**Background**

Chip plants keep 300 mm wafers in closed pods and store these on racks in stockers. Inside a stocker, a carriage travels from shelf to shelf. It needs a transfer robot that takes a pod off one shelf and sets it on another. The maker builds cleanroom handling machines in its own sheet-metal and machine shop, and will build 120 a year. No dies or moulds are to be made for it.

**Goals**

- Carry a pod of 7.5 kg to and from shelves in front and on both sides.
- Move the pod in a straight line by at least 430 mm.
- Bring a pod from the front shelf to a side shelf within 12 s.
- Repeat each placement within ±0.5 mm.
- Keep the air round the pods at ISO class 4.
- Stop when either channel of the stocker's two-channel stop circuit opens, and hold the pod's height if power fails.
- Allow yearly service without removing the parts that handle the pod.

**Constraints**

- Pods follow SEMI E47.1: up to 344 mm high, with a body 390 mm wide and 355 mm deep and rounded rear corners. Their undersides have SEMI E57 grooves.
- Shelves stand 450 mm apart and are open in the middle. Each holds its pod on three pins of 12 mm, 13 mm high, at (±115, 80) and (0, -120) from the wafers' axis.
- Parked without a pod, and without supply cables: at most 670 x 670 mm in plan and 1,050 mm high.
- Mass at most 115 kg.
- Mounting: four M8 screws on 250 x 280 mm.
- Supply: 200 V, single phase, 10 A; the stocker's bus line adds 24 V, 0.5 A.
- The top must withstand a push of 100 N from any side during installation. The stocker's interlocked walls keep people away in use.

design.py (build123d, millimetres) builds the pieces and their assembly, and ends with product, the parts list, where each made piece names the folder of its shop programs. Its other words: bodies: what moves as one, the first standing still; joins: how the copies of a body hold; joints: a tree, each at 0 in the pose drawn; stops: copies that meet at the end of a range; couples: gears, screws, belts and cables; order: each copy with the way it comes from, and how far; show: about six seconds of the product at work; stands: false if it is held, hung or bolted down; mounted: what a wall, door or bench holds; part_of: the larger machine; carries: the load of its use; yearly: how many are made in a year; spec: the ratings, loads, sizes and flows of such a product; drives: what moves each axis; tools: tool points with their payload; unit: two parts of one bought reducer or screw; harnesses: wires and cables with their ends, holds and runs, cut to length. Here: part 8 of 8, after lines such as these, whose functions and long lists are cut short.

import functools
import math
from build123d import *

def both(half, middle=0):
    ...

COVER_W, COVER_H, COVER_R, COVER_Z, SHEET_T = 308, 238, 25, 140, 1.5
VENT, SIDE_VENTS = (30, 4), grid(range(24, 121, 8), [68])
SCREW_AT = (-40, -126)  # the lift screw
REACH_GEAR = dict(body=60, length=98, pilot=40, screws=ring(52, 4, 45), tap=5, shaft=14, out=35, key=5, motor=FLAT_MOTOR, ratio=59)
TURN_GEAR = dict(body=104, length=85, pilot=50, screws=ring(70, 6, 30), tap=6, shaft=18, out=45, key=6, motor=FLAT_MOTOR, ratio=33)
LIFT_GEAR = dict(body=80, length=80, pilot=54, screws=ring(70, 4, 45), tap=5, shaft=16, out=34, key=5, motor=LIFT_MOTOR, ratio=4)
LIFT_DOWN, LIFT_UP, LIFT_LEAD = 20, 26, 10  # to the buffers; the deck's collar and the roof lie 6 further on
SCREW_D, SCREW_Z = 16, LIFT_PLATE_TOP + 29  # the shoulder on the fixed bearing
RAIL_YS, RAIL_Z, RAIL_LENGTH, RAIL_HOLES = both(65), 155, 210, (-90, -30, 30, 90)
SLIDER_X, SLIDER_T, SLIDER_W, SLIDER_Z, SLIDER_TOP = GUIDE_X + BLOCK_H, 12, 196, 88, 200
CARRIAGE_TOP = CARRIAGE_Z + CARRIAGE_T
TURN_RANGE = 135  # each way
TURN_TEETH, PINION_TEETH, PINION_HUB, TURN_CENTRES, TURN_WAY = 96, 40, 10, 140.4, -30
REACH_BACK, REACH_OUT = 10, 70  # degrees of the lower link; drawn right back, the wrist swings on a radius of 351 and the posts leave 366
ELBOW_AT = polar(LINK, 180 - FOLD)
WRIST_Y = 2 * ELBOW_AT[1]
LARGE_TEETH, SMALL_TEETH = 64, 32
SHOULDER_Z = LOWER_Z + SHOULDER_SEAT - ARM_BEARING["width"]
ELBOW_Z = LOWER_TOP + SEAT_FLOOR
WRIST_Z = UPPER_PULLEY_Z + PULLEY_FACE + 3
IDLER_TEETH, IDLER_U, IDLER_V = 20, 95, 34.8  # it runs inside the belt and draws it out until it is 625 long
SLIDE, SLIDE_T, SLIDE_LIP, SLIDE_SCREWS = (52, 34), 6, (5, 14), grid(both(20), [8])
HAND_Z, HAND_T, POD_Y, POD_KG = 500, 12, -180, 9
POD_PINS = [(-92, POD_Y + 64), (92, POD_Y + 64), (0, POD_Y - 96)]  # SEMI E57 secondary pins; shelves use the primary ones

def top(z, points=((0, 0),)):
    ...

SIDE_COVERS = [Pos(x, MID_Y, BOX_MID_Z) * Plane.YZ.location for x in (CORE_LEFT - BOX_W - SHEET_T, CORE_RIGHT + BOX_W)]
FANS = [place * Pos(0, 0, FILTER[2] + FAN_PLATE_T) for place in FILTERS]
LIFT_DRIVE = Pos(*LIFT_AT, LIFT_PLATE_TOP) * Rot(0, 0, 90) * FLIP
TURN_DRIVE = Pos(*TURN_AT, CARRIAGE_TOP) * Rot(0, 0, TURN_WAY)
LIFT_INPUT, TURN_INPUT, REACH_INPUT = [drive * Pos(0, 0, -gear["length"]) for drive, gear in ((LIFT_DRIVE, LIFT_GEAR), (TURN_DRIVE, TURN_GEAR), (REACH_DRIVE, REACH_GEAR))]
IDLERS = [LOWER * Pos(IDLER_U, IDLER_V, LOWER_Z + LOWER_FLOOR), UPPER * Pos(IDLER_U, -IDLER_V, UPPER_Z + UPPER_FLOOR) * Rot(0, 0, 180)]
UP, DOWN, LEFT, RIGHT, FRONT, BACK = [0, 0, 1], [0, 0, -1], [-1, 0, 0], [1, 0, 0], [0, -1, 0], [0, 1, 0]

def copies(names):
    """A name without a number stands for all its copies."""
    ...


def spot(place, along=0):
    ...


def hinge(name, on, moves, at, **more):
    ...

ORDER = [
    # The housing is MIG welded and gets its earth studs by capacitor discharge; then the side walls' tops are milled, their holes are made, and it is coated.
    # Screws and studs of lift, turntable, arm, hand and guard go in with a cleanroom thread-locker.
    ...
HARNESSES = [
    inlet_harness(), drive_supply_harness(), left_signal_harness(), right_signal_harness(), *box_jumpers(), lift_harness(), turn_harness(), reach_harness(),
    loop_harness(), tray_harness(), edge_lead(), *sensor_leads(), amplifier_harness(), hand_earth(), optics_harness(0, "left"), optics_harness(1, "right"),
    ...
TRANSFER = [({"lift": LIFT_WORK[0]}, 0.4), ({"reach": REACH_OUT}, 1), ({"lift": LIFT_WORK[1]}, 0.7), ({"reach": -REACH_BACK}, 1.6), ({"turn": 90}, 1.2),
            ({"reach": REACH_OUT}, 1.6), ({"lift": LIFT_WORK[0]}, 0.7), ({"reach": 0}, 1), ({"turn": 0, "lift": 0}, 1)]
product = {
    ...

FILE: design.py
    "joints": [
        {"name": "lift", "type": "slide", "on": "frame", "moves": "carriage", "at": [SLIDER_X, 0, RAIL_Z], "axis": UP, "range": [-LIFT_DOWN, LIFT_UP]},
        hinge("turn", "carriage", "turntable", (0, 0, CARRIAGE_TOP), range=list(both(TURN_RANGE))),
        hinge("reach", "turntable", "lower link", (0, 0, SHOULDER_Z), range=[-REACH_BACK, REACH_OUT]),
        hinge("elbow", "lower link", "upper link", (*ELBOW_AT, ELBOW_Z), range=[-2 * REACH_OUT, 2 * REACH_BACK]),
        hinge("wrist", "upper link", "pod hand", (0, WRIST_Y, WRIST_Z), range=[-REACH_BACK, REACH_OUT]),
        hinge("lift screw", "frame", "lift screw", (*SCREW_AT, SCREW_Z)),
        hinge("lift pinion", "frame", "lift pinion", spot(LIFT_DRIVE)),
        hinge("lift rotor", "frame", "lift rotor", spot(LIFT_INPUT)),
        hinge("turn pinion", "carriage", "turn pinion", spot(TURN_DRIVE)),
        hinge("turn rotor", "carriage", "turn rotor", spot(TURN_INPUT)),
        hinge("reach rotor", "turntable", "reach rotor", spot(REACH_INPUT)),
        hinge("lower idler", "lower link", "lower idler", spot(IDLERS[0], SLIDE_T)),
        hinge("upper idler", "upper link", "upper idler", spot(IDLERS[1], SLIDE_T)),
        hinge("left fan", "frame", "left fan", spot(FANS[0])),
        hinge("right fan", "frame", "right fan", spot(FANS[1])),
    ],
    # The controller ends the ranges of turn and reach; the turn dog meets its buffer 2.5 degrees further on, the reach pin 2.
    "stops": [
        {"joint": "lift", "at": -LIFT_DOWN, "between": ["Slider plate-1", "Lift buffer-2"]},
        {"joint": "lift", "at": LIFT_UP, "between": ["Slider plate-1", "Lift buffer-5"]},
    ],
    "couples": [
        {"follows": "lift screw", "drive": "lift", "ratio": -360 / LIFT_LEAD, "between": ["Ball screw-1", "Ball nut-1"], "unit": True},
        {"follows": "lift pinion", "drive": "lift screw", "between": ["Lift pinion-1", "Screw pulley-1"], "belt": "Lift belt-1"},
        {"follows": "lift rotor", "drive": "lift pinion", "ratio": LIFT_GEAR["ratio"], "between": ["Lift reducer hub-1", "Lift reducer shaft-1"], "unit": True},
        {"follows": "turn pinion", "drive": "turn", "ratio": TURN_TEETH / PINION_TEETH, "between": ["Turn pinion-1", "Turn pulley-1"], "belt": "Turn belt-1"},
        {"follows": "turn rotor", "drive": "turn pinion", "ratio": TURN_GEAR["ratio"], "between": ["Turn reducer hub-1", "Turn reducer shaft-1"], "unit": True},
        {"follows": "reach rotor", "drive": "reach", "ratio": -REACH_GEAR["ratio"], "between": ["Reach reducer hub-1", "Reach reducer shaft-1"], "unit": True},
        # Each link swings round a pulley that stands still, so its belt turns the next joint back and the hand runs straight.
        {"follows": "elbow", "drive": "reach", "ratio": -LARGE_TEETH / SMALL_TEETH, "between": ["Elbow pulley-1", "Shoulder pulley-1"], "belt": "Lower belt-1"},
        {"follows": "wrist", "drive": "elbow", "ratio": -SMALL_TEETH / LARGE_TEETH, "between": ["Wrist pulley-1", "Fixed pulley-1"], "belt": "Upper belt-1"},
        {"follows": "lower idler", "drive": "elbow", "ratio": SMALL_TEETH / IDLER_TEETH, "between": ["Idler roller-1", "Elbow pulley-1"], "belt": "Lower belt-1"},
        {"follows": "upper idler", "drive": "wrist", "ratio": LARGE_TEETH / IDLER_TEETH, "between": ["Idler roller-2", "Wrist pulley-1"], "belt": "Upper belt-1"},
    ],
    "drives": [
        # 2.39 N m x 4 on a lead of 10 would give 5 kN; the drive's current is limited to what the screw's fixed bearing takes.
        {"joint": "lift", "by": ["Lift motor case-1", "Lift motor shaft-1"], "rated": 1500, "peak": 2200, "speed": 125, "brake": True},
        # 0.64 N m x 33 x 2.4 at 88% gives 45 N m; the drive limits the peak to what the belt takes.
        {"joint": "turn", "by": ["Turn motor case-1", "Turn motor shaft-1"], "rated": 40, "peak": 60, "speed": 150, "brake": False},
        # 0.64 N m x 59 at 75% would give 28 N m; the drive limits torque and speed to what keeps the pod seated. Hand and pod have 12 times the inertia of rotor and hub.
        {"joint": "reach", "by": ["Reach motor case-1", "Reach motor shaft-1"], "rated": 19, "peak": 40, "speed": 120, "brake": False},
        *[{"joint": f"{side} fan", "by": [f"Fan frame-{k}", f"Fan rotor-{k}"], "rated": 0.004, "peak": 0.006, "speed": 44400, "brake": False} for k, side in ((1, "left"), (2, "right"))],
    ],
    # With a pod at full reach the wrist bearing carries 55 N m, the shoulder and turn bearings 100 N m, the ball screw 0.5 kN and a guide block up to 1.7 kN.
    "tools": [{"on": "Hand-1", "at": [0, POD_Y, HAND_Z], "payload_kg": POD_KG}],
    "carries": [{"on": copies("Pod pin"), "newtons": round(9.81 * POD_KG)}],
    "stands": False,
    "mounted": ["Base plate-1"],
    "harnesses": HARNESSES,
    "order": ORDER,
    "show": [{"move": {**move, "left fan": 360 * k, "right fan": 360 * k}, "seconds": seconds} for k, (move, seconds) in enumerate(TRANSFER, 1)],
    "spec": {
        "grams": 90000,
        "size": [600, 600, 920],
        "wafer": 300,
        "volts": 200,
        "watts": 1250,
        # Cooling air: in at a side cover's slots, past the drives, and through the fan to its filter.
        "flows": [{"of": "air", "bar": 0.0015, "in": spot(cover * top(SHEET_T / 2, SIDE_VENTS)[len(SIDE_VENTS) // 2]), "out": spot(fan * Pos(20, 20), 1.5), "bore": 3} for cover, fan in zip(SIDE_COVERS, FANS)],
        "loads": [{"on": "Hand-1", "newtons": round(9.81 * POD_KG), "way": DOWN, "at": [*POD_PINS[2], HAND_Z]}],
        "mates": [["Hand-1", "load port", [0, POD_Y, HAND_Z], UP], ["Base plate-1", "M8"]],
    },
}
